**Kick-off: twin tilt-rotor fixed-wing drone**

Aeronautics teaching workshops want an aircraft on which students can study the change from hover to flight on the wing. We will build them a fixed-wing drone with two tilting propellers, about twelve a year. The customers repair it themselves with plain machines, and they have no extraction for wet resin or fibre dust.

What it must do:
- Span 3 m, supply 44.4 V nominal, and 1 kg of student payload inside the body.
- Empty mass: aim for 11 kg.
- Take off and land vertically. Hover for 4 minutes at sea level with the payload. With half-empty batteries, full thrust after all losses must still be 1.3 times the weight.
- Also roll off mown grass within 50 m and land as an aeroplane, with no propeller touching the ground. Stall at 17 m/s or less.
- Stand 3.8 g in flight, and a 3 g landing shared by both main wheels.
- Outdoor use in dry weather. Surfaces left in the sun reach 60 °C, and nothing may jam.

Handling:
- It travels in a van. With the wings off, the rest must fit a space 2.4 m long, 1 m wide and 0.9 m high, and no removed piece may be longer than 1.7 m.
- Batteries must be changed in the field without disturbing the wings.
- One pull from outside, without reaching past a propeller, must make the propulsion dead while the flight controls still answer.

Cost: a middle-priced product. Spend where a failure would lose the aircraft and save elsewhere. Processes and suppliers are open.

The designer's answer:

The hover sets the sizes, so I start there. My first sum of the parts gives 12.6 kg empty, not 11, so every load below uses 13.6 kg at take-off, or 133 N. The 11 kg stays in the specification as the target.

**Where the propellers go, and what tilts with them**

Two 508 mm propellers stand 1,010 mm out from the middle. At the wing tips they would bend the root half as much again: 123 N × 1.46 m against 123 N × 0.97 m. Part of each disc blows on the wing, and I estimate that the inner wing takes back 14% of the thrust. If only the nacelle tilted, the tip panel would lie under the disc too, with 0.046 m² against the inner wing's 0.059 m², and would cost about 11% more. With half-empty packs I expect 8,200 rpm, so each propeller gives 0.075 × 1.225 × 136.7² × 0.508⁴ = 114 N. That is 1.71 times the weight for the pair. Less 25% it is 1.28 and misses the target; less 14% it is 1.47. So the tip panels tilt with the nacelles.

The body hangs below a shoulder wing, which keeps the level propellers about 0.32 m off the ground. One fin with the area of two 390 mm fins would be about 550 mm tall and stand 1.07 m above the ground, too high for the van. Two fins at the ends of the tailplane top out at 0.78 m.

**Tilting fast enough to balance**

In the hover the aircraft pitches by tilting both nacelles together, yaws by tilting them against each other, and rolls by the difference in thrust. The tilt drive is therefore a flight control. A worm gear would hold its angle without power, but 360°/s at the nacelle through a 20:1 worm asks for 1,200 rpm, and the servo actuator that fits gives 315. Direct drive gives 5 N m continuously, while at 3.8 g I estimate 4 N m of air load and 3.8 × 0.7 = 2.7 N m of unbalance, which is more.

I choose a spur stage: a 26-tooth steel pinion walks round a fixed sector with 23 teeth of a 65-tooth wheel. That gives 5 × 2.5 × 0.97 = 12 N m, and 315 / 2.5 = 126 rpm, or 756°/s, which the driver limits to 360. The range is 105°, so the nacelles can lean back past vertical. Solid stops stand one degree past each end.

The nacelle turns on two 6804 bearings 77 mm apart, in milled aluminium cheeks. The outer cheek also carries the actuator, so one set-up bores both seats and fixes the 45.5 mm gear distance. A hollow 7075 shaft, bonded into the wing's spar tube, carries the nacelle and lets the leads through.

**Power**

Hover needs 133.4 / 2 / 0.86 = 78 N a side, at about 6,760 rpm. Shaft power is 0.0235 × 1.225 × 112.7³ × 0.508⁵ = 1.39 kW and torque 2.0 N m, against 2.2 N m rated. Each side draws about 36 A. Two 6-cell 8 Ah packs in series give 0.8 × 8 / 72 h = 5.3 minutes. They sit 244 mm ahead of the tilt axis with the payload on top, so that the loaded aircraft hangs nearly level.

**Wing, body and tail**

Foam cores would need a laminated skin, and so would a moulded body; the customers cannot repair either. The wing is 0.8 mm birch plywood, bent hot and bonded over laser-cut ribs and spars, round a bought 27 × 25 mm carbon tube. At 18.5% of a 285 mm chord it is deep enough for the tube and a flat servo. A 24.9 × 22 mm carbon joiner reaches 250 mm into each wing. At 3.8 g half the lift is 253 N at about 0.7 m; without any relief from the wing's own weight that is 177 N m / 592 mm³ = 299 MPa. A wrapped tube should carry this, but I want a load test.

The fuselage shells are vacuum-formed ASA with walls of at least 1 mm, each in one piece on a cheap tool, over eight 3 mm plywood frames. Printing a 2 m body would mean many joints. Tips, fairings, tail and control surfaces have double curves or built-in seats, and twelve sets a year pay for no moulds, so they are sintered in PA12. Nylon grows in the sun. The root fairings therefore have 2.2 mm of room behind and 1.3 mm ahead, 0.8 to 0.9% of the distance from the spar, and their neighbours' pin and bolt holes are slots. Each aileron has 4 mm at either end.

**Control surfaces and undercarriage**

At 25 m/s, with a generous hinge coefficient of 0.5, an aileron needs 383 × 0.779 × 0.065² × 0.5 = 0.63 N m. Its thin servo gives 0.79 N m continuously through the linkage. At the 29 m/s that 3.8 g takes, it needs 0.85, within the servo's brief peak of 1.98. Elevators and rudders need less than a quarter of that.

The main legs are 4 mm 7075 plate. At 3 g each wheel takes 200 N, 237 mm outboard of the lower bolt row. With the bolt holes taken out, that is 47.4 N m / 136 mm³ = 349 MPa, against about 500 at yield. A 3 mm leg would see 620. The legs bolt to two flat 7075 arches under ash bearers, so no glue line is pulled.

The nose leg's spring goes from 58 to 223 N over 30 mm and takes up 4.2 J. Steering at a standstill asks about 0.5 × 41 N × 51 mm = 1.0 N m. That is above the servo's 0.8 continuous but below its 2 N m peak, so it must be brief.

**Leads, assembly and service**

The main leads are 8 mm², with a 4 mm² pair to each wing. They plug together as the wing slides on, pass through the tilt shaft and end in a slack loop in the nacelle. The tilt drives steer the hover, so they must not go dead with the motors. They and the regulator are fed ahead of the arming plug, through a 10 A fuse each, so pulling that plug cuts the motors but leaves the tilt drives and control surfaces live.

Under the wing the plug would lie between the upright discs, and even someone coming from the tail would reach in between them. It therefore sits on the left flank, 421 mm behind the tilt axis. The discs reach back 252 mm when upright and 290 mm when they lean back fully. The compass sits another 284 mm aft, away from the plug's leads. The longer leads bring the empty mass to about 12.7 kg, which raises the loads worked out here by less than 1%.

The nose frame goes into the lower shell first. The other seven slot together as a skeleton with the electronics in it and follow, and the upper shell closes over them. Wings and nacelles are built on the bench. Two M4 bolts under a magnetic hatch hold each wing. The packs ride on a tray that draws out through the nose after two cover screws, three plugs and a thumb screw. To reach a tilt gear, the lid and tip come off, one screw frees the shaft's cap, and the nacelle slides off.

**Check against the brief**

- Span 3 m, 44.4 V, 1 kg payload: met.
- Empty mass 11 kg: missed, at 12.7 kg. Sheet materials that a workshop can repair add weight, but packs, motors, speed controllers and tilt actuators alone come to 3.9 kg. I ask the buyer whether 12.7 kg will do; if not, 1.7 kg must come out.
- Hover of 4 minutes (5.3 worked out) and thrust of 1.3 (1.47): to be tested. The propeller figures are estimates.
- Take-off run: with about 70 N of net push up to 19 m/s, 13.6 × 19² / 140 = 35 m. To be tested.
- Stall: √(2 × 133 / (1.225 × 0.75 × 1.3)) = 15 m/s. To be tested.
- Propeller clearance: met, 0.32 m, and 0.31 m with the nose leg fully in. At 3 g the main legs also bend by about 70 mm, which leaves 0.27 m.
- 3.8 g and the 3 g landing: to be tested with static loads.
- 60 °C: to be tested in a heat soak. The gaps are laid out for 70 °C.
- Van: met, at 2.12 × 0.81 × 0.78 m, with wings 1.49 m long.
- Battery change: met; the wings stay on.
- Stop: met. One pull makes the motors dead, while the tilt drives and control surfaces still answer, and the plug lies 421 − 290 = 131 mm behind the discs at their furthest. That is room for an arm but not for a body, so the manual has one come from behind, past the outside of the left fin, and never straight in from the side. The tilt drives stay live until the packs are unplugged, so the manual keeps hands off the nacelles till then. How far the plug's leads turn the compass at full current is to be tested.
- Repair on plain machines, without wet resin or fibre dust: met only in part. Wooden parts can be remade and carbon tubes come cut, but formed, sintered and geared parts must be bought as spares, and the bonds take small amounts of epoxy, and of solvent cement at the shells' seams, which must be used outdoors. I ask the buyer whether bought spares are acceptable. Tip tubes come ready drilled and spare tips undrilled, with a drill jig that seats on the tip's root, bore and pin hole, so that only nylon is drilled to fit. The epoxy comes in mixing cartridges, which need gloves and fresh air but no extraction; for wood, a water-based glue has to be tested at 60 °C.
- Twelve a year: met, with no hard moulds. Price: not costed; the parts list has to be priced before release.

Three weak spots stay open. The tilt drive does not lock, so without power a nacelle sinks to its cruise stop, or to the other one if it leans back past vertical. The aircraft cannot hover on one propeller. In the hover either failure loses it, which is where the brief wants money spent, so a second actuator on each nacelle and more propellers have to be worked out, or the buyer asked to go without. A dead motor or tilt drive could drop it on someone, so the autopilot keeps each hover and each change to wing flight inside a fenced area, and the manual has people stay at least as far outside it as the aircraft flies high. That is too near during the change to wing flight: from 10 m up at 19 m/s even a free fall carries 27 m, so the distance must come from speed and glide. Full thrust draws 144 A through a 125 A fuse, so it is limited to about ten seconds, and that needs a bench test with fresh packs and the fuse at 60 °C. If the fuse blows in the hover the aircraft falls, but a fuse of this kind carries 115% of its rating for far longer than that. If the test shows otherwise, a larger fuse and leads to match must go in.

I hold back the release of the model that follows for every test, sum and answer still open above.

design.py (build123d, millimetres) builds the pieces and their assembly, and ends with product, the parts list, where each made piece names the folder of its shop programs. Its other words: bodies: what moves as one, the first standing still; joins: how the copies of a body hold; joints: a tree, each at 0 in the pose drawn; stops: copies that meet at the end of a range; loops: pins that close a linkage; couples: gears, screws, belts and cables; rolls: how it runs on the floor; springs: their two ends; cables: drawn only; order: each copy with the way it comes from, and how far; show: about six seconds of the product at work; along: threaded on before the wire is fixed; yearly: how many are made in a year; spec: the ratings, loads, sizes and flows of such a product; drives: what moves each axis; tools: tool points with their payload; balances: it walks, flies, swims or balances. Part 1 of 4:

FILE: design.py
"""Twin tilt-rotor fixed-wing drone, 3 m span.

Sizes are in the aircraft's frame: x to the nose, y to the left wing, z up, with x = 0 at the tilt axis
and z = 0 on the thrust line. The left side is modelled, the right side is its mirror image.

It takes off and lands vertically, with the nacelles and tips upright. In the hover it rolls by the difference of the two thrusts, pitches by
tilting both nacelles together and yaws by tilting them against each other. With them tilted forward it flies on the wing, steered by ailerons,
elevators and rudders. On its wheels it can also roll off, with the nacelles raised by 8 degrees, and land as an aeroplane.
"""
import math
from functools import cache
from itertools import pairwise as pairs

from build123d import *



GLUE = 0.1  # bond line
SEAM = 0.3  # gap round a removable panel
PRINT_WALL, PRINT_FIT = 0.8, 0.3  # sintered pieces: wall, and play of a hole on its pin or tube
PIN_PRESS = 0.02  # interference of a dowel in its reamed hole

# Fuselage. Rows: x, half width at the chine, top, chine, belly
FUSELAGE = [(-1000, 55, -4, -58, -76), (-850, 70, 8, -66, -129), (-650, 94, 23, -99, -192), (-450, 119, 35, -129, -245),
            (-250, 141, 43, -149, -282), (-50, 156, 44, -161, -304), (150, 161, 44, -167, -315), (350, 152, 29, -177, -321),
            (550, 129, -17, -199, -324), (700, 104, -75, -226, -326), (820, 77, -137, -254, -326), (900, 51, -191, -272, -319),
            (950, 28, -235, -280, -305), (972, 13, -262, -282, -294), (979, 5, -276, -282, -287)]
TAIL_X, NOSE_X = FUSELAGE[0][0], FUSELAGE[-1][0]
SECTION = {1: (3.6, 0.11), -1: (5.4, 0.39)}  # above and below the chine: fullness, and how the side leans in
SHELL_WALL, NOSE_WALL = 1, 0.8  # the least that the formed sheets keep
NOSE_SEAM_X, BELLY_PITCH = 572, 6
SADDLE_X, SADDLE_Z = (-268, 145), -46  # the opening that the wing root fairings fill
SADDLE_GAP, HATCH_GAP = (2.2, 1.3, 0.6), 1.1  # behind, ahead of and under a fairing, and at the hatch's ends: room to grow at 70 C
HATCH_W, HATCH_T, HATCH_Z = 80, 1, 43.3
FINGER_NOTCH = (18, 24)  # in the hatch's rear edge: depth and width

# Wing
HALF_SPAN = 1500
WING_FOIL = (0.185, 0.035)  # thickness and camber, as shares of the chord
WING_LE, WING_CHORD, WING_Z, WING_WALL = 85, 285, -6, 0.8
NACELLE_Y, NACELLE_W, NACELLE_GAP = 1010, 88, 3
ROOT_Y, PANEL_Y, PANEL_END = HATCH_W / 2 + SEAM, 172, NACELLE_Y - NACELLE_W / 2 - NACELLE_GAP
WING_BLEND, BLEND_WALL = (38, 32, 11, 17), 1.1  # how far the root fillet reaches: ahead, behind, above, below
TIP_Y, TIP_Z, TIP_WALL, TIP_BEAD = NACELLE_Y + NACELLE_W / 2, -11, 0.8, 7
TIP_ROOT, TIP_END = (42, 238), (-54, 160)  # leading edge and chord

# Tail
TAIL_FOIL = (0.12, 0)
TAIL_LE, TAIL_CHORD, TAIL_Z = -870, 186, -46
TAIL_BLEND, FIN_BLEND = (14, 0, 9, 7), (-3, 0, 8, 8)
FIN_Y, FIN_STUB = 394, 24
FIN = [(-131, -915, 18), (TAIL_Z, -866, 22), (259, -989, 13)]  # z, leading edge, thickness
RUDDER_X, RUDDER_LEAN, RUDDER_CHORD, RUDDER_R = -1064, 3.4, 39, 4.3  # hinge at the tailplane's height
TAIL_TUBE, TAIL_PIN, TAIL_LEAD_X = (-900, 10), (-991, 4), -925  # x and diameter
TAIL_ROOT_Y, TAIL_END_Y, TAIL_RIB_YS, FIN_RIB_ZS = 100, FIN_Y - FIN_STUB, (215, 292), (60, 160)

# Structure of the fuselage
PLY = 3
FRAME_X = {"nose": 881.5, "strut": 528.5, "battery": 340, "front wing": SADDLE_X[1] + PLY / 2, "gear": -76,
           "rear wing": SADDLE_X[0] - PLY / 2, "cone": -560, "tail": TAIL_TUBE[0] + TAIL_TUBE[1] / 2 + GLUE + PLY / 2}
FRAME_RIM, FRAME_CORNER = 13, 10
WEB_Z, WEB_CORNER, WEB_HOLE = -50, 45, (82, -12, 44)  # the wing frames are full webs above this height; y, z and diameter of a hole in them
TRAY_Z, KEEL_Y, KEEL_H = -212, 80, 32
LONGERON, LONGERON_Y, LONGERON_Z = 8, 24, -14
BOX_PLY, BOX_Z, BOX_TAB = 3, -36, (-24, 16)
BOX_Y, DECK_Z = (HATCH_W - BOX_PLY) / 2, HATCH_Z - HATCH_T - 3
TONGUE_XS, TONGUE_W, TONGUE_H, TONGUE_LEAD, BOLT_Y = (60, -170), 16, 8, 1.5, 22
GROWTH = 0.008  # print tolerance and growth of the nylon at 70 C: what the fairing meets is slotted by this share of its distance from the spar
TONGUE_Z = DECK_Z - PLY - 0.2  # top of the tongues, which the wing bolts draw up to the deck
MAGNET, MAGNETS = (4, 3), [(133 - 97 * k, y) for k in range(5) for y in (-30.5, 30.5)]
WING_PIN_X, PLUG_X, PLUG_SIZE = -100, -56, (42, 16)
LATCH_X, LATCH_T, NOSE_PIN_Z = 562, 0.53, -250
SEAM_XS, SEAM_LAP, SEAM_T, SEAM_FLAT = (-890, 835), 9, 0.6, 5  # the strip inside the chine, and its lap on each shell
PANEL_AT, PANEL_PITCH, PANEL_HOLE, PANEL_T = (-400, -90), 42, 28, 3  # arming plug and switch, on the left flank, aft of the propellers even when they lean back

# Equipment, each by its middle on the tray and its size
BATTERY_X, BATTERY, STRAP_XS, STRAP_W = 244, (165, 65, 50), (-50, 50), 20  # so far aft that it hangs level in the hover; the payload lies on the packs
BACKUP_X, BACKUP, PACK_STOP = 480, (58, 32, 14), (8, 120)
TRAY_W, TRAY_XS, TRAY_PLAY = 2 * KEEL_Y + 8, (FRAME_X["front wing"] - 2.5, FRAME_X["strut"] + PLY / 2), 0.4  # the battery tray draws out forward
HANDLE_T, TRAY_SCREW_Z, STRAP_ROOM = 4, -227, 3
TIE_XS, TIE_DROP = (-420, -640, -770), 2.6
POWER_PITCH = 11  # of the 6 mm contacts in the 150 A plugs
POWER_PLUG, XT30, SOCKET_Z, PACK_SOCKET_Y, BACKUP_SOCKET_Y = (22, 12), (12, 10), -232, 97, 57  # the packs' sockets sit in the strut frame
FUSES = {"Fuse holder": (409, (62, 24, 20)), "Control fuses": (362, (20, 30, 16))}  # on the left keel beam
BOARD_X, BOARD, BOARD_HOLES, STANDOFF_H = 90, (90, 84, 1.6), (80, 74), 10
BOARD_INLET, BOARD_OUTLET, BOARD_SENSE, BOARD_RETURN = (20.5, 0), (-20, 17), (18.5, -36), (16, 26)  # middles of the sockets' pins
PILOT_X, PILOT, DAMPER_H, DAMPERS = -18, (85, 40, 33), 8, (66, 26)
UNITS = {"Regulator": ((100, 82), (70, 40, 16)), "Servo distributor": ((20, 82), (64, 36, 14)), "Identification unit": ((-48, 82), (34, 26, 10)),
         "Telemetry radio": ((22, -82), (50, 30, 12)), "Receiver": ((-45, -82), (44, 26, 12))}
GNSS_X, GNSS = -705, (62, 62, 18.5)  # its compass lies well aft of the arming plug's leads

# Structure of the wing
TILT_Z = 2  # height of spar tube and tilt axis
SPAR_TUBE, JOINER, JOINER_REACH = (27, 25), (24.9, 22), 250
WING_PLY, RIB_YS, HINGE_RIB_Y, END_RIB_T = 2, (300, 425, 680, 790, 902), 568, 4
NOSE_STRIP, STRINGER, STRINGER_X = 5.5, 4, -69  # the strip behind the skins' seam, and the stringer that halves the top skin's panels
TUBE_END, MAIN_SPAR_X, REAR_SPAR_X, SPIGOT = RIB_YS[-1] + WING_PLY / 2, -19.5, -118.5, 8
RIB_END_X, STRIP_YS = REAR_SPAR_X + WING_PLY / 2 + GLUE, (PANEL_Y + SPIGOT + GLUE, PANEL_END - END_RIB_T - GLUE)
TIP_TUBE, TIP_TUBE_AT, TIP_RIB_YS = (12, 10), (-100, -5), (1200, 1350)
TIP_PIN_AT, TIP_SCREW_Y, TIP_SCREW_Z = (-160, -7), TIP_RIB_YS[-1] - 4, -15
TIP_TUBE_L = TIP_RIB_YS[-1] + 4 - NACELLE_Y + NACELLE_W / 2

WIRE_D, LUG_W, HINGE_GAP = 2, 3, 0.5
LUG_PLAY = (0.4, 2)  # to each side of the lug that locates a surface, and of the others, past which it grows
AILERON_GAP = 4  # at each end, for 2.1 of growth at 70 C, 1.2 of print tolerance and the lug's play
AILERON_X, AILERON_Z, AILERON_R, AILERON_LIP = -135, 0, 12.2, 4
AILERON_YS, AILERON_HORN_Y = (PANEL_Y + AILERON_GAP, 575, PANEL_END - END_RIB_T - AILERON_GAP), 480
ELEVATOR_X, ELEVATOR_R, ELEVATOR_YS, ELEVATOR_HORN_Y, ELEVATOR_LUG_YS = -1010, 5.9, (3, TAIL_END_Y - 1), 140, (76, 350)
RUDDER_HORN_Z, RUDDER_LUGS, RUDDER_SPAN, RUDDER_SET = 22, (-130, 30, 215), (-153, 237), 15  # along the hinge from the horn

# Linkages, each in its own frame: x from the hinge to the servo, y along the hinge, z out of the skin
ARM, HORN_H, HORN_FOOT, HORN_BOSS, HORN_SCREWS = 22, 19, 3.5, 8.5, [(-11, -4.5), (-11, 4.5)]
COVER, COVER_AT, COVER_SCREWS, COVER_Z = (57, 49, 1.5), (-7, -17), (50, 42), 5.5
THIN_SERVO_HOLES, THIN_SERVO_LEAD = [(-25, -21), (11, -21)], (-22, -32, 0)
BALL_H, BALL_Z, LINK_REACH = 6, 3.5, 18
LINKS = {  # servo: x, z and lean of its bay; seat: height of the horn's foot; set: angle as drawn; throw: to each side of neutral
    "aileron": dict(servo=(87, 14.8, -4), seat=10, set=0, throw=20, rod=65, screw=25),
    "elevator": dict(servo=(72, 2.5, 0), seat=4, set=0, throw=30, rod=50, screw=16),
    "rudder": dict(servo=(110, 3.5, 0), seat=3, set=RUDDER_SET, throw=25, rod=90, screw=13)}
SERVO_HOLES = [(x, y) for x in (-14, 34) for y in (-5, 5)]  # standard servo, 48 x 10, from its output
SERVO_TAB = (-11.5, -9)

# Nacelle, from its middle plane
NACELLE_X, NACELLE_Z, PLATE, THIN_PLATE = (-204, 100), (-47, 45), 2, 1.5  # sides; floor, lid and back
INSIDE_W, LID_HOLLOW, NACELLE_STEP = NACELLE_W - 2 * PLATE, 12, (-198, 20)  # the sides' rear edges step in below this height
MOTOR_PLATE_T, CROSS_T, CROSS_HOLE, MOTOR_PCD = 2, 3, 32, 30
SLEEVE_D, SLEEVE_L, SLEEVE_NIP = 6, 10, 0.3  # the motor's bolts squeeze the former by the nip, then bottom on the sleeves
FORMER_T, LID_SCREW_Y = SLEEVE_L + SLEEVE_NIP, 37.5
FORMER_XS = (NACELLE_X[1] - CROSS_T - MOTOR_PLATE_T - FORMER_T / 2, -183)
MOTOR_D, MOTOR_L, PROP_X, PROP_HUB = 70, 52, 179.5, 15
PROP_ANGLES = (47, 22)  # left and right, from level
BLADE = [(10, 20, 24, 0.50), (28, 24, 36, 0.34), (48, 34, 37, 0.18), (75, 42, 29, 0.13), (110, 40, 21, 0.11), (150, 33, 15, 0.10),
         (195, 24, 12, 0.10), (232, 15, 10, 0.10), (254, 8, 9, 0.13)]  # radius, chord, pitch angle, thickness: 20 x 10 inch
ESC_X, ESC, ESC_Z, ESC_SCREWS = 2.5, (73, 46, 20), 31, (82, 34)

TILT_RANGE, HOVER_TILT, TAKE_OFF_TILT, OVERRUN = 105, 90, 8, 1  # the stops lie so far past each end of the range
MID_TILT = TILT_RANGE / 2  # here the wheel's middle tooth meets the pinion
MODULE, TEETH, PINION_TEETH, PRESSURE, BACKLASH = 1, 65, 26, 20, 0.05
SECTOR_TEETH, SECTOR_HOLES = 23, (11, 21, 38)  # so many of the wheel's teeth are there; holes for lightness: diameter, from the axis, angle between them
WHEEL_FACE, PINION_FACE, WHEEL_HUB, WHEEL_YS = 9, 10, 25, (14, 33)  # the hub's diameter and ends; the teeth are flush with its outer end
STUB_D, STUB_YS, STUB_TAP = 15, (WHEEL_YS[0], 39), (13, 17)  # the shaft's end, from its shoulder; depths of its M6 thread and drill
KEY, KEY_Y, KEY_DEPTHS = (5, 18), sum(WHEEL_YS) / 2, (3, 2.3)  # DIN 6885 A 5 x 5: width and length, middle, depth in shaft and hub
CAP_FLANGE, CAP_PLAY = (23.5, 1.6), 0.2
PIVOT_BEARING, STRUT_BEARING = (20, 32, 7, 23.8), (15, 24, 5, 17.9)  # 6804, F6802
TILT_SERVO_X, TILT_SERVO_Y = (TEETH + PINION_TEETH) * MODULE / 2, 21  # its axis and its face
SERVO_BODY, SERVO_PILOT, SERVO_FLANGE, SERVO_SPIGOT = (57, 48.5), (40, 2), (24, 2.5), (6, 3)  # diameters and lengths; the last two turn
SERVO_PCD, PINION_PCD, SERVO_TAP = 50, 15, 7.5  # six M3 in its face, and six in its flange
CHEEK_T, CHEEK_RING, CHEEK_LEG, CHEEK_TAPER, INSIDE_CORNER = 8, 20, 12, 4, 6.5  # the ring is the radius round the bearing
CHEEK_HOLE = (14, -19.5, 17.5)  # in the outer cheek, for lightness: diameter and place
PAD_R, PAD_W, PAD_ANGLE, PAD_GRIP, PAD_BORE = 24.5, 10, 60, 3, 6.2  # the pads that carry the servo; what its screws grip, and their counterbores
STOP_RS, STOP_T = (19, 28), 6
ROD_D, ROD_DROP, ROD_SEAT, ROD_TAP = 8, 37, 2, (10, 12)  # the spacer rods; depths of their pockets, and of their M4 threads and drills
SHAFT_SHANK, FLANGE, FLANGE_R = 45, (40, 5), 15.5
FELT_T = 4  # squeezed by a quarter in the gap between wing and nacelle
SHAFT_SLOTS, SLOT_W = [(-88, -66), (-28, -20)], 11
FLANGE_Y = PANEL_END - END_RIB_T - NACELLE_Y

# Landing gear. The left main leg
WHEEL_D, WHEEL_W, AXLE_D, AXLE_L = 75, 24, 8, 26
MAIN_AXLE, NOSE_AXLE = (-187, -523), (496, -555)
LEG_X, LEG_W, LEG_T, LEG_R, LEG_SLOPE = -128, 60, 4, 28, 52  # 7075-T6 is bent cold at 7 thicknesses
LEG_KNEE, LEG_L, LEG_FOOT, LEG_TOE = (326, -503), 410, (-176, 34), 17  # foot: x of its middle, and width; its reach below the axle
LEG_SLOT = ((LEG_X, 118.5, -238), 76, 11, 3.3)  # middle, length, width and angle of the opening in the shell: 9 clear over the leg, which springs 3 there at 3 g
GEAR_Z, GEAR_BOLTS, GEAR_FLANGE, LEG_ROWS = -168, (44, 84), 56, (16, 46)  # a bracket under each row of bolts, a beam over each column
GEAR_T, GEAR_DEPTHS, GEAR_R, GEAR_TAP = 8, (13, 18, 9), 20, (10.5, 12)  # a bracket's depth in the middle, at the shoulders and at the ends; thread and drill depth
GEAR_BEAM, GEAR_WASHER = (18, 20), (16, 4.3, 1)
GEAR_BAR = (GEAR_Z - 12, GEAR_Z + GEAR_BEAM[1] + 12)
STRUT_X, STRUT_D, STRUT_Z, PISTON_D, STROKE = 547, 18, -455, 10, 30
GUIDE_L, GUIDE_BUSH = 80, (12, 8)  # the piston runs in a bush at each end of this length; their outside and length
HEAD_Z, HEAD_BORE, HEAD_FLANGE = (-308, -268), STRUT_BEARING[1] + 0.03, (26, 1.1)  # the bearings' flanges seat on the ends of one bore
STEER_T, ARM_HUB, STEER_SERVO = 8, 11.5, (560, 50)
SPRING, SPRING_COILS = (1.9, 11, 105, 115.5), 32  # wire, outside, fitted and free length: 58 to 223 N, which takes up 4.2 J
SPRING_Z, GUIDE_PIN_Z = STRUT_Z + GUIDE_L + 1, STRUT_Z + GUIDE_L / 2  # so the piston's slot stays between the bushes
KNUCKLE_X, KNUCKLE_Z, FORK_T, KNUCKLE_BOLTS = (-18, 10), (-526, -502), 3, [(0, -512), (-12, -519)]
HEAD_D, HEAD_WALL, BRACE_Y, DOUBLER_T, DOUBLER_Z = 32, 6, 33, 4, (-306, -252)
HEAD_SCREWS = [(y, z) for y in (-21, 24) for z in (-298, -260)]
STANCE_PITCH = math.degrees(math.atan2(MAIN_AXLE[1] - NOSE_AXLE[1], NOSE_AXLE[0] - MAIN_AXLE[0]))
STANCE = Pos(0, 0, WHEEL_D / 2) * Rot(0, -STANCE_PITCH, 0) * Pos(0, 0, -MAIN_AXLE[1]) * Pos(-MAIN_AXLE[0], 0, 0)

X, Y, Z = Vector(1, 0, 0), Vector(0, 1, 0), Vector(0, 0, 1)
CUT = Mode.SUBTRACT


# ---------------------------------------------------------------- features and places

def frame_at(at, z, x=None):
    return Location(Plane(at, z_dir=z) if x is None else Plane(at, x_dir=x, z_dir=z))


def point(place, *at):
    return (place * Pos(*at)).position


def block(xs, ys, zs, mode=Mode.ADD):
    with Locations((min(xs), min(ys), min(zs))):
        return Box(*(abs(b - a) for a, b in (xs, ys, zs)), align=Align.MIN, mode=mode)


def barrel(at, way, d, length, mode=Mode.ADD):
    with Locations(frame_at(at, way)):
        return Cylinder(d / 2, length, align=(Align.CENTER, Align.CENTER, Align.MIN), mode=mode)


def box(xs, ys, zs):
    return Solid.make_box(*(abs(b - a) for a, b in (xs, ys, zs)), Plane((min(xs), min(ys), min(zs))))


def area(xs, ys, mode=Mode.ADD, r=0):
    with Locations((sum(xs) / 2, sum(ys) / 2)):
        sizes = abs(xs[1] - xs[0]), abs(ys[1] - ys[0])
        return RectangleRounded(*sizes, r, mode=mode) if r else Rectangle(*sizes, mode=mode)


def holes(places, d):
    with Locations(*places):
        Circle(d / 2, mode=CUT)


def about(middle, size):
    return middle - size / 2, middle + size / 2


def grid(size, at=(0, 0)):
    return [(x, y) for x in about(at[0], size[0]) for y in about(at[1], size[1])]


def polar(r, angle):
    return r * math.cos(math.radians(angle)), r * math.sin(math.radians(angle))


def plate(sketch, thickness):
    """A flat piece, with its middle plane at z = 0."""
    with BuildPart() as p:
        extrude(sketch.sketch.moved(Pos(0, 0, -thickness / 2)), thickness, dir=Z)
    return p.part


def turned(profile):
    """A round piece about z, from the corners (diameter, z) of its half section."""
    with BuildPart() as p:
        with BuildSketch(Plane.XZ):
            with BuildLine():
                Polyline([(d / 2, z) for d, z in profile], close=True)
            make_face()
        revolve(axis=Axis.Z)
    return p.part


def ring(outside, bore, length, start=0.0):
    return turned([(bore, start), (outside, start), (outside, start + length), (bore, start + length)])


def handed(part, side, lying=Location()):
    """The left piece (side 1) or its mirror image (-1). lying: how a long piece lies slantwise in the printer's chamber."""
    with BuildPart() as p:
        add(part.moved(lying))
        if side < 0:
            mirror(about=Plane.XZ, mode=Mode.REPLACE)
    return p.part


def mirrored(place, across=Y):
    """The right-hand place for a left-hand one; across is the piece's own axis that the mirror turns round."""
    p = Plane(place)
    origin, x, z = (Vector(v.X, -v.Y, v.Z) for v in (p.origin, p.x_dir, p.z_dir))
    return frame_at(origin, -z if across == Z else z, -x if across == X else x)


def across_x(x):
    """The place of a frame, drawn in (y, z)."""
    return frame_at((x, 0, 0), X, Y)


def across_y(y):
    """The place of a rib, drawn in (x, z)."""
    return frame_at((0, y, 0), -Y, X)


def flat(wire, place):
    return Face(wire.moved(place.inverse()))


NACELLE = Pos(0, NACELLE_Y, 0)
PIVOT = NACELLE * Pos(0, 0, TILT_Z)
HINGES = {"aileron": frame_at((AILERON_X, AILERON_HORN_Y, AILERON_Z), -Z, X),
          "elevator": frame_at((ELEVATOR_X, ELEVATOR_HORN_Y, TAIL_Z), -Z, X),
          "rudder": Pos(RUDDER_X, FIN_Y, TAIL_Z) * Rot(0, -RUDDER_LEAN, 0) * frame_at((0, 0, RUDDER_HORN_Z - TAIL_Z), -Y, X)}
BAYS = {name: HINGES[name] * Pos(link["servo"][0], 0, link["servo"][1]) * Rot(0, link["servo"][2], 0) for name, link in LINKS.items()}
LYING = {"fairing": Rot(0, 41, 0), "fin": Rot(45, 0, 0), "surface": Rot(45, 0, 0), "tip": Rot(49, 0, 0) * Pos(0, -TIP_Y, 0)}


# ---------------------------------------------------------------- outer shapes

def row(x):
    """Half width, top, chine and belly at x, on smooth curves through the rows."""
    xs = [r[0] for r in FUSELAGE]
    k = min(max(sum(x > v for v in xs) - 1, 0), len(xs) - 2)

    def slope(i, c):
        a = min(max(i - 1, 0), len(xs) - 3)
        (x0, x1, x2), (v0, v1, v2) = xs[a:a + 3], (r[c] for r in FUSELAGE[a:a + 3])
        d0, d1 = (v1 - v0) / (x1 - x0), (v2 - v1) / (x2 - x1)
        return 0 if d0 * d1 == 0 else d0 + (d1 - d0) * (2 * xs[i] - x0 - x1) / (x2 - x0)

    h = xs[k + 1] - xs[k]
    t = (x - xs[k]) / h
    return [(1 + 2 * t) * (1 - t) ** 2 * FUSELAGE[k][c] + t * (1 - t) ** 2 * h * slope(k, c)
            + t * t * (3 - 2 * t) * FUSELAGE[k + 1][c] + t * t * (t - 1) * h * slope(k + 1, c) for c in (1, 2, 3, 4)]


def half_sizes(x, up):
    """Half width, chine height, signed height and inward lean of the part above (1) or below (-1) the chine."""
    w, top, chine, belly = row(x)
    h = (top if up > 0 else belly) - chine
    return w, chine, h, 0.9 * w * math.tanh(SECTION[up][1] * abs(h) / (0.9 * w))


def hull_point(x, t, up, wall=0.0):
    """A point of the section at x, from the left chine (t = 0) over the crown or belly to the right one (2), wall under the skin."""
    if wall:
        p, e = hull_point(x, t, up), 0.01
        n = (hull_point(x + e, t, up) - hull_point(x - e, t, up)).cross(hull_point(x, t + e, up) - hull_point(x, t - e, up)).normalized() * up
        return p + Vector(0, n.Y, n.Z) * (wall / (1 - n.X ** 2))
    (w, chine, h, lean), n = half_sizes(x, up), SECTION[up][0]
    c, s = math.cos(t * math.pi / 2), math.sin(t * math.pi / 2)
    size = (abs(c) ** n + abs(s) ** n) ** (-1 / n)
    return Vector(x, (w - lean * s * size) * c * size, chine + h * s * size)


def hull_curve(x, up, wall=0.0, past=0.0, count=24):
    """The section's points from chine to chine; both ends reach past the chine by past."""
    start = hull_point(x, 0, up, wall)
    way = (hull_point(x, 0.01, up, wall) - start) / 0.01
    t = (row(x)[2] - up * past - start.Z) / way.Z
    end, t = start + way * t, max(t, 0)
    return [end, *(hull_point(x, t + (2 - 2 * t) * k / count, up, wall) for k in range(1, count)), Vector(x, -end.Y, end.Z)]


def hull_side(x, z):
    """Half width of the fuselage at a place above the chine."""
    (w, chine, h, lean), n = half_sizes(x, 1), SECTION[1][0]
    r = (z - chine) / h
    return (w - lean * r) * (1 - abs(r) ** n) ** (1 / n)


def curve(points):
    return Edge.make_spline(points, parameters=list(range(len(points))))


def closed(*edges):
    """A wire of curves, each joined to the next by a line where their ends lie apart."""
    links = [[a, Edge.make_line(a @ 1, b @ 0)] if (a @ 1 - b @ 0).length > 1e-6 else [a] for a, b in zip(edges, edges[1:] + edges[:1])]
    return Wire([e for link in links for e in link])


def stations(x0, x1):
    """Places of the sections from x0 to x1; they close up toward the nose, and at both ends."""
    a, b = (math.sqrt(NOSE_X + 3 - x) for x in (x0, x1))
    count = max(round(a - b), 4)
    return [NOSE_X + 3 - (a + (b - a) * k / count) ** 2 for k in sorted([0.4, count - 0.4, *range(count + 1)])]


@cache
def hull(x0, x1, up, wall=0.0, past=0.0):
    """The solid fuselage above or below the chine from x0 to x1; with wall, the room inside it."""
    return Solid.make_loft([closed(curve(hull_curve(x, up, wall, past))) for x in stations(x0, x1)])


def foil_point(u, up, chord, foil, edge=1.2):
    """A point of a NACA four-digit section at u of the chord, whose trailing edge is 2 x edge thick."""
    thick, camber = foil
    half = 5 * thick * (0.2969 * math.sqrt(u) - 0.126 * u - 0.3516 * u ** 2 + 0.2843 * u ** 3 - 0.1036 * u ** 4)
    mean = camber * (1 - ((u - 0.4) / (0.4 if u < 0.4 else 0.6)) ** 2)
    return Vector(-u * chord, 0, (mean + up * half) * chord + up * edge * u)


def foil_curve(nose, chord, foil, up, wall=0.0, last=1.0, edge=1.2, count=14):
    """The upper or lower side from the nose to last of the chord, wall under the skin."""
    points = [Vector(-wall, 0, 0)]
    for k in range(1, count + 1):
        u = last * (k / count) ** 2
        way = (foil_point(u + 1e-4, up, chord, foil, edge) - foil_point(u - 1e-4, up, chord, foil, edge)).normalized()
        points.append(foil_point(u, up, chord, foil, edge) + Vector(-way.Z, 0, way.X) * up * wall)
    return [p + Vector(nose) for p in points]


def foil_wire(upper, lower):
    """One curve round the nose, closed by a line across the tail."""
    return closed(curve(upper[::-1] + lower[1:]))


def foil(nose, chord, shape, wall=0.0, last=1.0, edge=1.2):
    return foil_wire(*(foil_curve(nose, chord, shape, up, wall, last, edge) for up in (1, -1)))


def wing_foil(y, wall=0.0, to_x=WING_LE - WING_CHORD):
    return foil((WING_LE, y, WING_Z), WING_CHORD, WING_FOIL, wall, (WING_LE - to_x) / WING_CHORD, 0.5)


def wing_z(x, up):
    return WING_Z + foil_point((WING_LE - x) / WING_CHORD, up, WING_CHORD, WING_FOIL, 0.5).Z


def tail_foil(y, wall=0.0, to_x=TAIL_LE - TAIL_CHORD):
    return foil((TAIL_LE, y, TAIL_Z), TAIL_CHORD, TAIL_FOIL, wall, (TAIL_LE - to_x) / TAIL_CHORD, 0.5)


def tip_section(y):
    """Nose and chord of the tip panel at y."""
    f = (y - TIP_Y) / (HALF_SPAN - TIP_Y)
    x, chord = (a + (b - a) * f for a, b in zip(TIP_ROOT, TIP_END))
    return (x, y, TIP_Z), chord


def tip_foil(y, wall=0.0, last=1.0):
    return foil(*tip_section(y), WING_FOIL, wall, last)


def fillet_body(nose, chord, shape, reach, side, sink, inner_y, last=1.0, wall=0.0, short=0.0):
    """The fillet that runs from a section at nose into a wall at y = side(x, z), sink deep, and on to inner_y; with wall, the room inside it, which ends short of the rear edge."""
    ahead, behind, above, below = reach
    way = math.copysign(1, inner_y - nose[1])

    def rib(p, under, up):
        u = (nose[0] - p.X) / (chord * last)
        swell = (above if up > 0 else -below) * math.sqrt(u / (u + 0.04)) * (1 - 0.6 * u * u)
        x, z = p.X + ahead - (ahead + behind) * u, p.Z + swell
        corners = p, Vector(p.X, side(p.X, p.Z), p.Z), Vector(x, side(x, z) + way * sink, z - swell * sink / 10)
        return [corner + under - p + Y * way * wall for corner in corners]

    ribs = [[rib(*pair, up) for pair in zip(*(foil_curve(nose, chord, shape, up, w, last - short / chord, 0.5) for w in (0, wall)))] for up in (1, -1)]
    rings = [foil_wire(*([a * (1 - t) ** 2 + b * 2 * t * (1 - t) + c * t * t for a, b, c in half] for half in ribs)) for t in (0, 0.2, 0.4, 0.6, 0.8, 1)]
    inner = foil_wire(*([Vector(c.X, inner_y, c.Z) for _, _, c in half] for half in ribs))
    faces = [*Shell.make_loft(rings).faces(), *Shell.make_loft([rings[-1], inner], True).faces(), Face(rings[0]), Face(inner)]
    return Solid(Shell(faces)).fix()


def rudder_x(z):
    return RUDDER_X - (z - TAIL_Z) * math.tan(math.radians(RUDDER_LEAN))


def fin_section(z):
    """Leading edge, chord and thickness of the aerofoil that is as thick as the rudder's nose at the hinge, and the hinge's share of it."""
    (z0, x0, t0), (z1, x1, t1) = FIN[:2] if z < TAIL_Z else FIN[1:]
    x, thick = x0 + (x1 - x0) * (z - z0) / (z1 - z0), t0 + (t1 - t0) * (z - z0) / (z1 - z0)
    share = min((k / 1000 for k in range(500, 990)), key=lambda u: abs(foil_point(u, 1, 1, (thick, 0), 0).Z - RUDDER_R - 0.2))
    return x, (x - rudder_x(z)) / share, thick, share


def fin_foil(z, wall=0.0, short=0.7 * RUDDER_R):
    """The fin's section at z, ending short of the hinge."""
    x, chord, thick, share = fin_section(z)
    halves = (foil_curve((x, 0, 0), chord, (thick / chord, 0), up, wall, share - short / chord, 0) for up in (1, -1))
    return foil_wire(*([Vector(p.X, FIN_Y + p.Z, z) for p in half] for half in halves))


def fin_side(x, z):
    """y of the fin's inner face."""
    nose, chord, thick, _ = fin_section(z)
    return FIN_Y - foil_point(max(nose - x, 0) / chord, 1, 1, (thick, 0), 0).Z


# ---------------------------------------------------------------- fuselage

def latch_place():
    """Where the nose cover's left screw stands on its tab: its head sits in a hole of the upper shell."""
    p = hull_point(NOSE_SEAM_X, LATCH_T, 1, SHELL_WALL + 0.5)
    way = hull_point(NOSE_SEAM_X, LATCH_T, 1) - p
    return frame_at((LATCH_X, p.Y, p.Z), way.normalized(), X)


def panel_place():
    """The middle of the switch panel, on the skin; z points outward."""
    x, z = PANEL_AT
    at = lambda dx, dz: Vector(x + dx, hull_side(x + dx, z + dz), z + dz)
    along, up = at(10, 0) - at(-10, 0), at(0, 10) - at(0, -10)
    return frame_at(at(0, 0), up.cross(along), along)


PANEL_PORTS = [panel_place() * Pos(x, 0, 0) for x in about(0, PANEL_PITCH)]  # arming socket, switch
TAIL_HOLES = [(TAIL_TUBE[0], TAIL_TUBE[1] + 0.3), (TAIL_LEAD_X, 9), (TAIL_PIN[0], TAIL_PIN[1] + 0.3)]


def make_upper_shell():
    with BuildPart() as p:
        add(hull(TAIL_X, NOSE_SEAM_X, 1, 0, -GLUE))
        add(hull(TAIL_X - 1, NOSE_SEAM_X + 1, 1, SHELL_WALL, 1), mode=CUT)
        block(SADDLE_X, (-200, 200), (SADDLE_Z, 100), CUT)
        for x, d in TAIL_HOLES:
            barrel((x, -100, TAIL_Z), Y, d, 200, CUT)
        with Locations(latch_place(), mirrored(latch_place())):
            Cylinder(3.75, 20, mode=CUT)
        with Locations(*PANEL_PORTS):
            Cylinder(PANEL_HOLE / 2, 10, mode=CUT)
    return p.part


def make_switch_panel():
    """Bonded behind the skin; its two bosses fill the holes there."""
    (socket_x, switch_x), back = about(0, PANEL_PITCH), -SHELL_WALL - GLUE - PANEL_T
    with BuildPart() as p:
        with BuildSketch(Plane.XY.offset(back)):
            SlotCenterToCenter(PANEL_PITCH, PANEL_HOLE + 16)
        extrude(amount=-back)
        add(hull(*about(PANEL_AT[0], 120), 1, SHELL_WALL + GLUE).moved(panel_place().inverse()), mode=Mode.INTERSECT)
        for x in (socket_x, switch_x):
            barrel((x, 0, back), Z, PANEL_HOLE - 0.8, -back)
        block(about(socket_x, POWER_PLUG[0] + 4), about(0, POWER_PLUG[1] + 4), (-12, back))
        block(about(socket_x, POWER_PLUG[0] + PRINT_FIT), about(0, POWER_PLUG[1] + PRINT_FIT), (-12, 0), CUT)
        block(about(switch_x, 13.6), about(0, 8.6), (back, -PANEL_T), CUT)
        barrel((switch_x, 0, back), Z, 6.4, -back, CUT)
    return p.part


def seam_section(x, wall):
    """The four corners of the seam strip at x, from below, wall under the skin. A flat behind the chine leaves room for cement."""
    lower, upper = ([hull_curve(x, up, wall + more, -lap)[0] for more, lap in ((0, SEAM_LAP), (0.2, SEAM_FLAT / 2))] for up in (-1, 1))
    return lower + upper[::-1]


SEAM_WALL = SHELL_WALL + 0.2


def make_seam_strip(side=1):
    """Formed on a tool of its own and cemented into the lower shell. Its lip above the chine locates and laps the upper shell, and guides the nose cover."""
    sections = [Wire.make_polygon([*seam_section(x, SEAM_WALL), *seam_section(x, SEAM_WALL + SEAM_T)[::-1]]) for x in range(SEAM_XS[0], SEAM_XS[1] + 1, 25)]
    return handed(Solid.make_loft(sections), side)


def make_lower_shell():
    with BuildPart() as p:
        add(hull(TAIL_X - 3, NOSE_X, -1, 0, -GLUE))
        add(hull(TAIL_X - 4, NOSE_X - SHELL_WALL, -1, SHELL_WALL, 1), mode=CUT)
        split(bisect_by=Plane((TAIL_X, 0, FUSELAGE[0][3]), z_dir=X.rotate(Axis.Y, BELLY_PITCH)))  # trimmed square to the forming tool
        slot = Pos(LEG_SLOT[0]) * Rot(0, BELLY_PITCH, 0) * Rot(0, 0, LEG_SLOT[3])
        with BuildSketch(Plane(slot), Plane(mirrored(slot))):
            SlotOverall(*LEG_SLOT[1:3])
        extrude(amount=40, both=True, mode=CUT)
        barrel((STRUT_X, 0, -350), Z, STRUT_D + 3, 50, CUT)
    return p.part


def make_nose_cover():
    with BuildPart() as p:
        add(hull(NOSE_SEAM_X + SEAM, NOSE_X, 1, 0, -SEAM))
        add(hull(NOSE_SEAM_X - 1, NOSE_X - NOSE_WALL, 1, NOSE_WALL, 1), mode=CUT)
    return p.part


def make_nose_collar():
    x0, x1 = NOSE_SEAM_X + 1, NOSE_SEAM_X + 15
    with BuildPart() as p:
        add(hull(x0, x1, 1, NOSE_WALL + GLUE, -SEAM_LAP - 2))
        add(hull(x0 + 1.5, x1 + 1, 1, NOSE_WALL + 1.2, 1), mode=CUT)
        add(hull(x0 - 1, x0 + 3, 1, 12, 1), mode=CUT)
        for place in (latch_place(), mirrored(latch_place())):
            add(box((-6, x0 + 1 - LATCH_X), (-6, 6), (-9, -1.2)).moved(place))
            with BuildSketch(Plane(place * Rot(90, 0, 0))):  # a ramp leads the tab under the upper shell
                Polygon((0, -9), (0, 0), (-5.5, 0), (-15, -4.5), (-15, -9), align=None)
            extrude(amount=4, both=True)
            with Locations(place):
                Cylinder(5.5, 9, align=(Align.CENTER, Align.CENTER, Align.MAX))
                Cylinder(2.5, 20, mode=CUT)
    return p.part


def section_wire(x, rim=0, wall=SHELL_WALL):
    """The outline of what is bonded into the shells at x; with rim, an opening in it."""
    w, top, _, belly = row(x)
    fit = lambda p: Vector(x, p.Y * (1 - rim / w), p.Z - rim * (2 * p.Z - top - belly) / (top - belly))
    upper, lower = ([fit(p) for p in hull_curve(x, up, wall + 0.15, -1)] for up in (1, -1))
    return closed(curve(upper), curve(lower[::-1]))


def narrow_side(x):
    return x + (PLY / 2 if x > 120 else -PLY / 2)


def frame_face(x, rim=0, wall=SHELL_WALL):
    """The section of the frame at x, taken on its narrower side."""
    x = narrow_side(x)
    return flat(section_wire(x, rim, wall), across_x(x))


def make_frame(name):
    x, bar = FRAME_X[name], TRAY_Z - PLY
    keeled, winged = name in ("strut", "battery", "front wing", "gear"), "wing" in name
    with BuildSketch() as opening:
        add(frame_face(x, FRAME_RIM))
        if keeled:
            area((-200, 200), (bar - KEEL_H - 8, bar), CUT)
        if name == "strut":
            area((-200, 200), (-400, bar), CUT)
        if name in ("gear", "rear wing"):
            area((-200, 200), GEAR_BAR, CUT)
        if winged:
            area((-200, 200), (WEB_Z, 100), CUT)
            fillet(opening.vertices().group_by(Axis.Y)[-1], WEB_CORNER)
        if name in ("gear", "rear wing"):
            fillet([v for v in opening.vertices() if abs(v.Y - GEAR_BAR[0]) < GLUE], FRAME_CORNER)
        if name in ("cone", "tail"):
            for y in (-LONGERON_Y, LONGERON_Y):
                area(about(y, LONGERON + 12), (LONGERON_Z - (14 if name == "cone" else 10), 100), CUT)
    with BuildSketch() as s:
        add(frame_face(x))
        if name == "nose":
            area((-100, 100), (row(x)[2] - 2, 0), CUT)
            area((-12, 12), (row(x)[2] - 4, NOSE_PIN_Z + 9), r=3)
            holes([(0, NOSE_PIN_Z)], 4.2)
            holes([(0, -294)], 26)
        else:
            add(opening.sketch, mode=CUT)
        if name in ("strut", "battery"):
            area(about(0, 2 * KEEL_Y - 16), (bar - STRAP_ROOM, bar + 1), CUT)  # the tray's straps pass here
        for side in (-1, 1):
            if SEAM_XS[0] < x < SEAM_XS[1]:
                low, knee, _, high = seam_section(narrow_side(x), SEAM_WALL + SEAM_T + 0.35)
                relief = [(low.Y - 1, low.Z - 3), (200, low.Z - 3), (200, high.Z + 1), *((min(high.Y, knee.Y), z) for z in (high.Z + 1, knee.Z))]
                Polygon(*[(side * y, z) for y, z in relief][::side], align=None, mode=CUT)
            if keeled and name != "gear":  # a hook guides each edge of the battery tray
                area((side * (TRAY_W / 2 - 7), side * (TRAY_W / 2 + 10)), (bar - 4, TRAY_Z + 8), r=2)
                area((0, side * (TRAY_W / 2 + TRAY_PLAY)), (bar, TRAY_Z + TRAY_PLAY), CUT)
            if keeled:
                area(about(side * KEEL_Y, PLY + 0.2), (bar - KEEL_H - GLUE, bar + GLUE), CUT)
            if name in ("gear", "rear wing"):
                area(about(side * GEAR_BOLTS[1] / 2, GEAR_BEAM[0] + 0.2), (GEAR_Z - GLUE, GEAR_Z + GEAR_BEAM[1] + GLUE), CUT)
            for z0, z1 in {"strut": BRACE_TABS, "battery": [BRACE_END]}.get(name, ()):
                area(about(side * BRACE_Y, PLY + 0.2), (z0 - GLUE, z1 + GLUE), CUT)
            if winged:
                area(about(side * BOX_Y, BOX_PLY + 0.2), (BOX_TAB[0] - GLUE, BOX_TAB[1] + GLUE), CUT)
                holes([(side * WEB_HOLE[0], WEB_HOLE[1])], WEB_HOLE[2])
            if name in ("rear wing", "cone", "tail"):
                area(about(side * LONGERON_Y, LONGERON + 0.2), about(LONGERON_Z, LONGERON + 0.2), CUT)
            if name == "cone":
                area(about(side * LONGERON_Y, 6.4), (LONGERON_Z - LONGERON / 2 - 3.4, LONGERON_Z), CUT, 1.5)  # for the tail's leads
        if name in ("front wing", "gear"):
            with Locations((0, bar - KEEL_H / 2 - 4)):
                SlotOverall(2 * KEEL_Y - 30, 20, mode=CUT)
        if name == "front wing":
            holes([(0, WEB_HOLE[1])], WEB_HOLE[2] - 4)
        if name == "battery":
            holes([(y, bar - KEEL_H / 2 - 5) for y in (-57, 0, 57)], 22)
        if name in ("gear", "rear wing"):
            holes([(0, sum(GEAR_BAR) / 2)], 24)
        if name == "gear":
            area((-200, 200), (GEAR_BAR[1], 100), CUT)
        if name == "strut":
            holes(HEAD_SCREWS, 4.5)
            holes([(-57, -276), (-BACKUP_SOCKET_Y, SOCKET_Z - 5)], 26)
            holes([(0, TRAY_SCREW_Z)], 5.4)
            for y, (height, width) in ((PACK_SOCKET_Y, POWER_PLUG), (-PACK_SOCKET_Y, POWER_PLUG), (BACKUP_SOCKET_Y, XT30)):
                area(about(y, width + 0.2), about(SOCKET_Z, height + 0.2), CUT)
    return plate(s, PLY)


def make_nose_former():
    x = FRAME_X["nose"] + PLY + SEAM
    with BuildSketch() as s:
        add(frame_face(x, wall=NOSE_WALL))
        area((-100, 100), (-400, row(x)[2] + 3), CUT)
        holes([(0, NOSE_PIN_Z)], 4.1)
        holes([(0, -215)], 40)
    return plate(s, PLY)

def make_tail_cap():
    with BuildPart() as pocket:
        add(Solid.make_loft([section_wire(x, 1.4) for x in (TAIL_X + 1, TAIL_X + 16)], True))
        barrel((TAIL_PIN[0], -100, TAIL_Z), Y, TAIL_PIN[1] + 2.4, 200, CUT)
        block((TAIL_X, TAIL_PIN[0]), (-100, 100), about(TAIL_Z, 1.2), CUT)
    with BuildPart() as p:
        add(Solid.make_loft([section_wire(x) for x in (TAIL_X, TAIL_X + 15)], True))
        add(pocket.part, mode=CUT)
        barrel((TAIL_PIN[0], -100, TAIL_Z), Y, TAIL_PIN[1] + PRINT_FIT, 200, CUT)
    return p.part


def make_keel_beam():
    x0, x1, top = FRAME_X["gear"] - PLY / 2, FRAME_X["strut"] + PLY / 2, TRAY_Z - PLY
    with BuildSketch() as s:
        area((x0, x1), (top - KEEL_H, top))
        with Locations(*[(x, top - KEEL_H / 2) for x in (-20, 85, 198, 288, 478)]):
            SlotOverall(70, 14, mode=CUT)
    return plate(s, PLY)


def make_battery_tray():
    """Slides on the keel beams; packs and payload are strapped to it outside the aircraft."""
    with BuildSketch() as s:
        area(TRAY_XS, about(0, TRAY_W), r=4)
        with Locations(*[(x, y) for x in (BATTERY_X - 40, BATTERY_X + 40) for y in (-31, 31)]):
            RectangleRounded(68, 50, 10, mode=CUT)
        with Locations(*[(BACKUP_X - 96, y) for y in (-36, 36)]):
            RectangleRounded(96, 60, 10, mode=CUT)
        with Locations(*[(BACKUP_X - 4, y) for y in (-48, 48)]):
            RectangleRounded(68, 46, 10, mode=CUT)
        with Locations(*[(BATTERY_X + dx, y * (BATTERY[1] + 1.5)) for dx in (0, *STRAP_XS) for y in (-1, 1)]):
            SlotOverall(STRAP_W + 6, 4, mode=CUT)  # for the packs' straps, and the payload's own
    return plate(s, PLY)


def make_pack_stop():
    with BuildPart() as p:
        Box(PACK_STOP[1], PACK_STOP[0], PACK_STOP[0])
    return p.part


def make_tray_handle():
    """From the top of the tray's front edge. It seats on the strut frame, where one thumb screw holds it."""
    with BuildPart() as p:
        block((0, HANDLE_T), about(0, 40), (TRAY_SCREW_Z - TRAY_Z - 9, 26))
        block((-18, 0), about(0, 40), (0, 3))
        fillet(p.edges().filter_by(Axis.X).group_by(Axis.Z)[-1], 6)
        barrel((0, 0, TRAY_SCREW_Z - TRAY_Z), X, 4.5, HANDLE_T, CUT)
    return p.part


def make_avionics_tray():
    with BuildSketch() as s:
        area((FRAME_X["gear"] + 4, FRAME_X["front wing"] - 4), (-98, 102), r=6)
        area(about(BOARD_X, 66), (-30, 30), CUT, 10)
        area(about(PILOT_X, 46), (-14, 14), CUT, 8)
        with Locations((PILOT_X, 44), (PILOT_X, -44)):
            SlotOverall(94, 34, mode=CUT)
        with Locations((BOARD_X, 58), (BOARD_X, -58)):
            SlotOverall(86, 24, mode=CUT)
        holes(grid(BOARD_HOLES, (BOARD_X, 0)), 3.4)
    return plate(s, PLY)


def make_aerial_shelf():
    with BuildSketch() as s:
        RectangleRounded(GNSS[0] + 6, GNSS[1] + 6, 6)
        Circle(16, mode=CUT)
    return plate(s, PLY)


LONGERON_XS = (FRAME_X["tail"] - PLY / 2, FRAME_X["rear wing"] + PLY / 2)


def make_longeron():
    with BuildPart() as p:
        Box(LONGERON_XS[1] - LONGERON_XS[0], LONGERON, LONGERON)
    return p.part


GEAR_BEAM_XS = (FRAME_X["rear wing"] - PLY / 2, FRAME_X["gear"] + PLY / 2)


def make_gear_beam():
    """An ash bearer, let through both frames; the brackets' bolts pass through its whole depth. Its underside lies at z = 0."""
    with BuildPart() as p:
        block(GEAR_BEAM_XS, about(0, GEAR_BEAM[0]), (0, GEAR_BEAM[1]))
        for x in about(LEG_X, GEAR_BOLTS[0]):
            barrel((x, 0, 0), Z, 4.5, GEAR_BEAM[1], CUT)
    return p.part


BRACE_TABS, BRACE_END = [(-300, -284), (-244, -222)], (-247, -222)


def make_strut_brace():
    """Carries the nose leg's moment from the strut frame back to the battery frame."""
    x0, x1, top = FRAME_X["battery"] + PLY / 2, FRAME_X["strut"] - PLY / 2, TRAY_Z - PLY - STRAP_ROOM
    with BuildSketch() as s:
        Polygon((x0, top), (x0, BRACE_END[0] - 4), (x1 - 20, DOUBLER_Z[0]), (x1, DOUBLER_Z[0]), (x1, top), align=None)
        area((x0 - PLY, x0), BRACE_END)
        for zs in BRACE_TABS:
            area((x1, x1 + PLY), zs)
        for x, z, d in ((483, -252, 52), (428, -248, 34), (385, -241, 20)):
            holes([(x, z)], d)
    return plate(s, PLY)


def make_strut_doubler():
    with BuildSketch() as s:
        area(about(0, 2 * (BRACE_Y - GLUE) - PLY), DOUBLER_Z)
        holes(HEAD_SCREWS, 4.5)
    return plate(s, DOUBLER_T)


DECK_XS, DECK_TAB_XS = (SADDLE_X[0] + 2, SADDLE_X[1] - 2), (25, -135, -215)


def slip(x):
    return round(2 * GROWTH * abs(x), 1)


def make_box_rib():
    with BuildSketch() as s:
        area(SADDLE_X, (BOX_Z, HATCH_Z - HATCH_T))
        area((SADDLE_X[0] - PLY, SADDLE_X[1] + PLY), BOX_TAB)
        holes([(0, TILT_Z)], SPAR_TUBE[0] + 0.2)
        with Locations((WING_PIN_X, 0)):
            SlotCenterToCenter(slip(WING_PIN_X), 6.2, mode=CUT)
        area(about(PLUG_X, PLUG_SIZE[0] + 0.2), about(0, PLUG_SIZE[1] + 0.2), CUT)
        for x in TONGUE_XS:
            area(about(x, TONGUE_W + 1 + slip(x)), (DECK_Z - PLY - TONGUE_H - 0.5, DECK_Z - PLY + 0.2), CUT)
        for x in DECK_TAB_XS:
            area(about(x, 20.2), (DECK_Z - PLY - GLUE, DECK_Z + GLUE), CUT)
        for x, height in ((92, 34), (-150, 38), (-225, 44)):
            with Locations((x, -3)):
                SlotOverall(64, height, mode=CUT)
    return plate(s, BOX_PLY)


def make_wing_deck():
    with BuildSketch() as s:
        area(DECK_XS, about(0, HATCH_W - 2 * BOX_PLY))
        for x in DECK_TAB_XS:
            area(about(x, 20), about(0, HATCH_W))
        area((-150, 40), (-24, 24), CUT, 12)
        area((DECK_XS[0] - 20, -190), (-24, 24), CUT, 12)  # room for the finger that lifts the hatch
        area((80, DECK_XS[1] - 12), (-24, 24), CUT, 12)
        for x in TONGUE_XS:
            with Locations((x, -BOLT_Y), (x, BOLT_Y)):
                SlotCenterToCenter(slip(x), 4.5, mode=CUT)
        holes(MAGNETS, MAGNET[0] + 0.1)
    return plate(s, PLY)


def make_hatch():
    with BuildSketch() as s:
        area((SADDLE_X[0] + HATCH_GAP, SADDLE_X[1] - HATCH_GAP), about(0, HATCH_W), r=1)
        with Locations((SADDLE_X[0], 0)):
            SlotOverall(2 * FINGER_NOTCH[0], FINGER_NOTCH[1], mode=CUT)
    return plate(s, HATCH_T)


def make_board():
    with BuildPart() as p:
        with BuildSketch():
            RectangleRounded(*BOARD[:2], 3)
            holes(grid(BOARD_HOLES), 3.2)
        extrude(amount=BOARD[2])
    return p.part


# ---------------------------------------------------------------- servo bays and control surfaces

def servo_bay():
    """The tray of a thin servo, from its output: the block, and what is cut out of it and of the skin above."""
    (cx, cy), (length, width, _) = COVER_AT, COVER
    with BuildPart() as room:
        block(about(cx, length + 2 * SEAM), about(cy, width + 2 * SEAM), (COVER_Z, 16))
        block(about(cx, 43), (-39.5, 3), (-COVER_Z, COVER_Z))
        for x, y in THIN_SERVO_HOLES:
            block(about(x + math.copysign(0.4, x), 6.2), about(y, 10), (-COVER_Z, -1), CUT)
            barrel((x, y, -9.1), Z, 1.7, 9)
        for x, y in grid(COVER_SCREWS, COVER_AT):
            barrel((x, y, -3.3), Z, 1.7, 10)
        barrel(THIN_SERVO_LEAD, -X, 7, 17)
    with BuildPart() as tray:
        block(about(cx, length + 4), about(cy, width + 4), (COVER_Z - 1.5, 14))
        block(about(cx, 45), (-40.5, 4), (-COVER_Z - 1.2, COVER_Z))
        for x, y in grid(COVER_SCREWS, COVER_AT):
            barrel((x, y, -4.3), Z, 5.6, 9)
        for x, y in THIN_SERVO_HOLES:
            barrel((x, y, -10), Z, 5, 4)
    return tray.part, room.part


def make_servo_cover():
    with BuildSketch() as s:
        area(about(COVER_AT[0], COVER[0]), about(COVER_AT[1], COVER[1]), r=2)
        SlotOverall(24, 4.4, mode=CUT)
        holes(grid(COVER_SCREWS, COVER_AT), 2.4)
    return plate(s, COVER[2])


def make_horn():
    with BuildPart() as p:
        with BuildSketch():
            area((-15, -3), (-7.5, 7.5), r=2)
        extrude(amount=HORN_FOOT)
        with BuildSketch():
            area((-15, -7.5), (-7.5, 7.5), r=2)
        extrude(amount=HORN_BOSS)
        for x, y in HORN_SCREWS:
            barrel((x, y, 0), Z, 1.7, HORN_BOSS, CUT)
        with BuildSketch(Plane.XZ):
            Polygon((-15, 2), (-3, 2), (-3, 5), (3, HORN_H - 1.8), (-2.8, HORN_H + 2.1), (-15, HORN_FOOT), align=None)
            with Locations((0, HORN_H)):
                Circle(3.6)
            holes([(0, HORN_H)], 2.2)
        extrude(amount=1.5, both=True)
    return p.part


def teardrop(r, chord, droop, wall=0.0):
    """A round nose about the hinge, with straight sides to a trailing edge 1 mm thick."""
    def touch(up):
        x, z = -chord, droop + up * 0.5
        return polar(r, math.degrees(math.atan2(z, x) - up * math.acos(r / math.hypot(x, z))))

    with BuildSketch(Plane.XZ) as s:
        with BuildLine():
            ThreePointArc(touch(1), (r, 0), touch(-1))
            Polyline(touch(-1), (-chord, droop - 0.5), (-chord, droop + 0.5), touch(1))
        make_face()
        if wall:
            offset(amount=-wall, kind=Kind.INTERSECTION)
    return s.sketch


def control_surface(name, r, chord, droop, span, lugs, lug_r, ribs):
    """A hollow flap along the hinge y, with slots for its lugs, and seats for the horn and its screws at y = 0. The last lug locates it."""
    link, (y0, y1) = LINKS[name], span
    slots = {y: LUG_W + 2 * LUG_PLAY[name == "elevator" and y != lugs[-1]] for y in lugs}
    horn = y0 < 0 < y1
    solid = sorted([(y0, y0 + 1.2), (y1 - 1.2, y1), *(about(y, 1) for y in ribs), *(about(y, slots[y] + 3.2) for y in lugs), *[(-9, 9)] * horn])
    with BuildPart() as p:
        extrude(teardrop(r, chord, droop).moved(Pos(0, y0, 0)), y1 - y0, dir=Y)
        for (_, a), (b, _) in zip(solid, solid[1:]):
            if b > a:
                extrude(teardrop(r, chord, droop, PRINT_WALL).moved(Pos(0, a, 0)), b - a, dir=Y, mode=CUT)
        if horn and droop:  # the aileron is solid only under its horn
            with BuildSketch(Plane.XZ):
                add(teardrop(r, chord, droop, PRINT_WALL).moved(Location(Plane.XZ).inverse()))
                area((-18, r), (-r - 5, r + 5), CUT)
            extrude(amount=8, both=True, mode=CUT)
        barrel((0, y0, 0), Y, WIRE_D + 0.4, y1 - y0, CUT)
        drain = -lug_r - 3.6 if r < 10 else -24
        barrel((drain, y0, droop * drain / -chord), Y, 4 if r < 10 else 12, y1 - y0, CUT)  # lets the powder out
        for y in lugs:
            with BuildSketch(Plane.XZ.offset(-y)):
                if droop:
                    Circle(lug_r + 0.4)
                    with PolarLocations(0, 3, -link["throw"] - 2, 2 * link["throw"] + 4, endpoint=True):
                        Rectangle(2 * r, 2 * lug_r + 0.8, align=(Align.MIN, Align.CENTER))
                else:
                    area((-lug_r - 0.4, r + 1), (-r - 1, r + 1))
            extrude(amount=slots[y] / 2, both=True, mode=CUT)
        if horn:
            for up in (1,) if droop else (1, -1):
                block((-15.3, -2.7), (-7.8, 7.8), (up * link["seat"], up * 20), CUT)
            for x, y in HORN_SCREWS:
                barrel((x, y, -20), Z, 2.4, 40, CUT)
                barrel((x, y, -screw_seat(name)), -Z, 4.6, 10, CUT)
    return p.part


def screw_seat(name):
    return 8.5 if name == "aileron" else LINKS[name]["seat"]


AILERON = ("aileron", AILERON_R, WING_CHORD - WING_LE + AILERON_X, AILERON_Z - WING_Z)


def make_inner_aileron(side=1):
    y0, y1 = AILERON_HORN_Y - AILERON_YS[1], AILERON_HORN_Y - AILERON_YS[0]
    with BuildPart() as p:
        add(control_surface(*AILERON, (y0, y1), [AILERON_HORN_Y - HINGE_RIB_Y], 4, (100, 200)))
        extrude(teardrop(*AILERON[1:], PRINT_WALL + GLUE).moved(Pos(0, y0, 0)), SPIGOT, dir=-Y)
        extrude(teardrop(*AILERON[1:], 2 * PRINT_WALL + GLUE).moved(Pos(0, y0, 0)), SPIGOT, dir=-Y, mode=CUT)
    return handed(p.part, side, LYING["surface"])


def make_outer_aileron(side=1):  # too long for one print
    y0, y1 = AILERON_HORN_Y - AILERON_YS[2], AILERON_HORN_Y - AILERON_YS[1] - GLUE
    with BuildPart() as p:
        add(control_surface(*AILERON, (y0, y1), [], 4, (-350, -220)))
        extrude(teardrop(*AILERON[1:], PRINT_WALL).moved(Pos(0, y1, 0)), 2, dir=-Y, mode=CUT)
    return handed(p.part, side, LYING["surface"])


def make_elevator():
    along = lambda ys: [ELEVATOR_HORN_Y - y for y in ys]
    return control_surface("elevator", ELEVATOR_R, TAIL_CHORD - TAIL_LE + ELEVATOR_X, 0, along(ELEVATOR_YS[::-1]), along(ELEVATOR_LUG_YS), 2.3, (-105,))


def make_rudder():
    with BuildPart() as p:
        add(control_surface("rudder", RUDDER_R, RUDDER_CHORD, 0, RUDDER_SPAN, RUDDER_LUGS, 2.1, (-65, 125)))
        with BuildSketch():  # rounded heel
            area((-RUDDER_CHORD - 1, -RUDDER_CHORD + 10), (RUDDER_SPAN[0] - 1, RUDDER_SPAN[0] + 10))
            holes([(-RUDDER_CHORD + 10, RUDDER_SPAN[0] + 10)], 20)
        extrude(amount=5, both=True, mode=CUT)
    return handed(p.part, 1, LYING["surface"])


def hinge_edge(name, r, span, lugs, lug_r):
    """The cove of a fixed surface, and its lugs, added to the piece being built."""
    with BuildPart() as cove:
        barrel((0, span[0], 0), Y, 2 * (r + HINGE_GAP), span[1] - span[0])
    add(cove.part.moved(HINGES[name]), mode=CUT)
    with BuildPart() as ears:
        for y in lugs:
            with BuildSketch(Plane.XZ.offset(-y)):
                Circle(lug_r)
                area((0, r + 1.2), (-lug_r, lug_r))
                holes([(0, 0)], WIRE_D + PRINT_FIT)
            extrude(amount=LUG_W / 2, both=True)
    add(ears.part.moved(HINGES[name]))


WIRES = {"aileron": (AILERON_HORN_Y - PANEL_END, AILERON_HORN_Y - PANEL_Y + 8),
         "elevator": (ELEVATOR_HORN_Y - FIN_Y - 7, ELEVATOR_HORN_Y - ELEVATOR_LUG_YS[0] + 8),
         "rudder": (RUDDER_SPAN[0], RUDDER_LUGS[-1] + 8)}


def make_hinge_wire(name):
    with BuildPart() as p:
        barrel((0, 0, 0), Z, WIRE_D, WIRES[name][1] - WIRES[name][0])
    return p.part
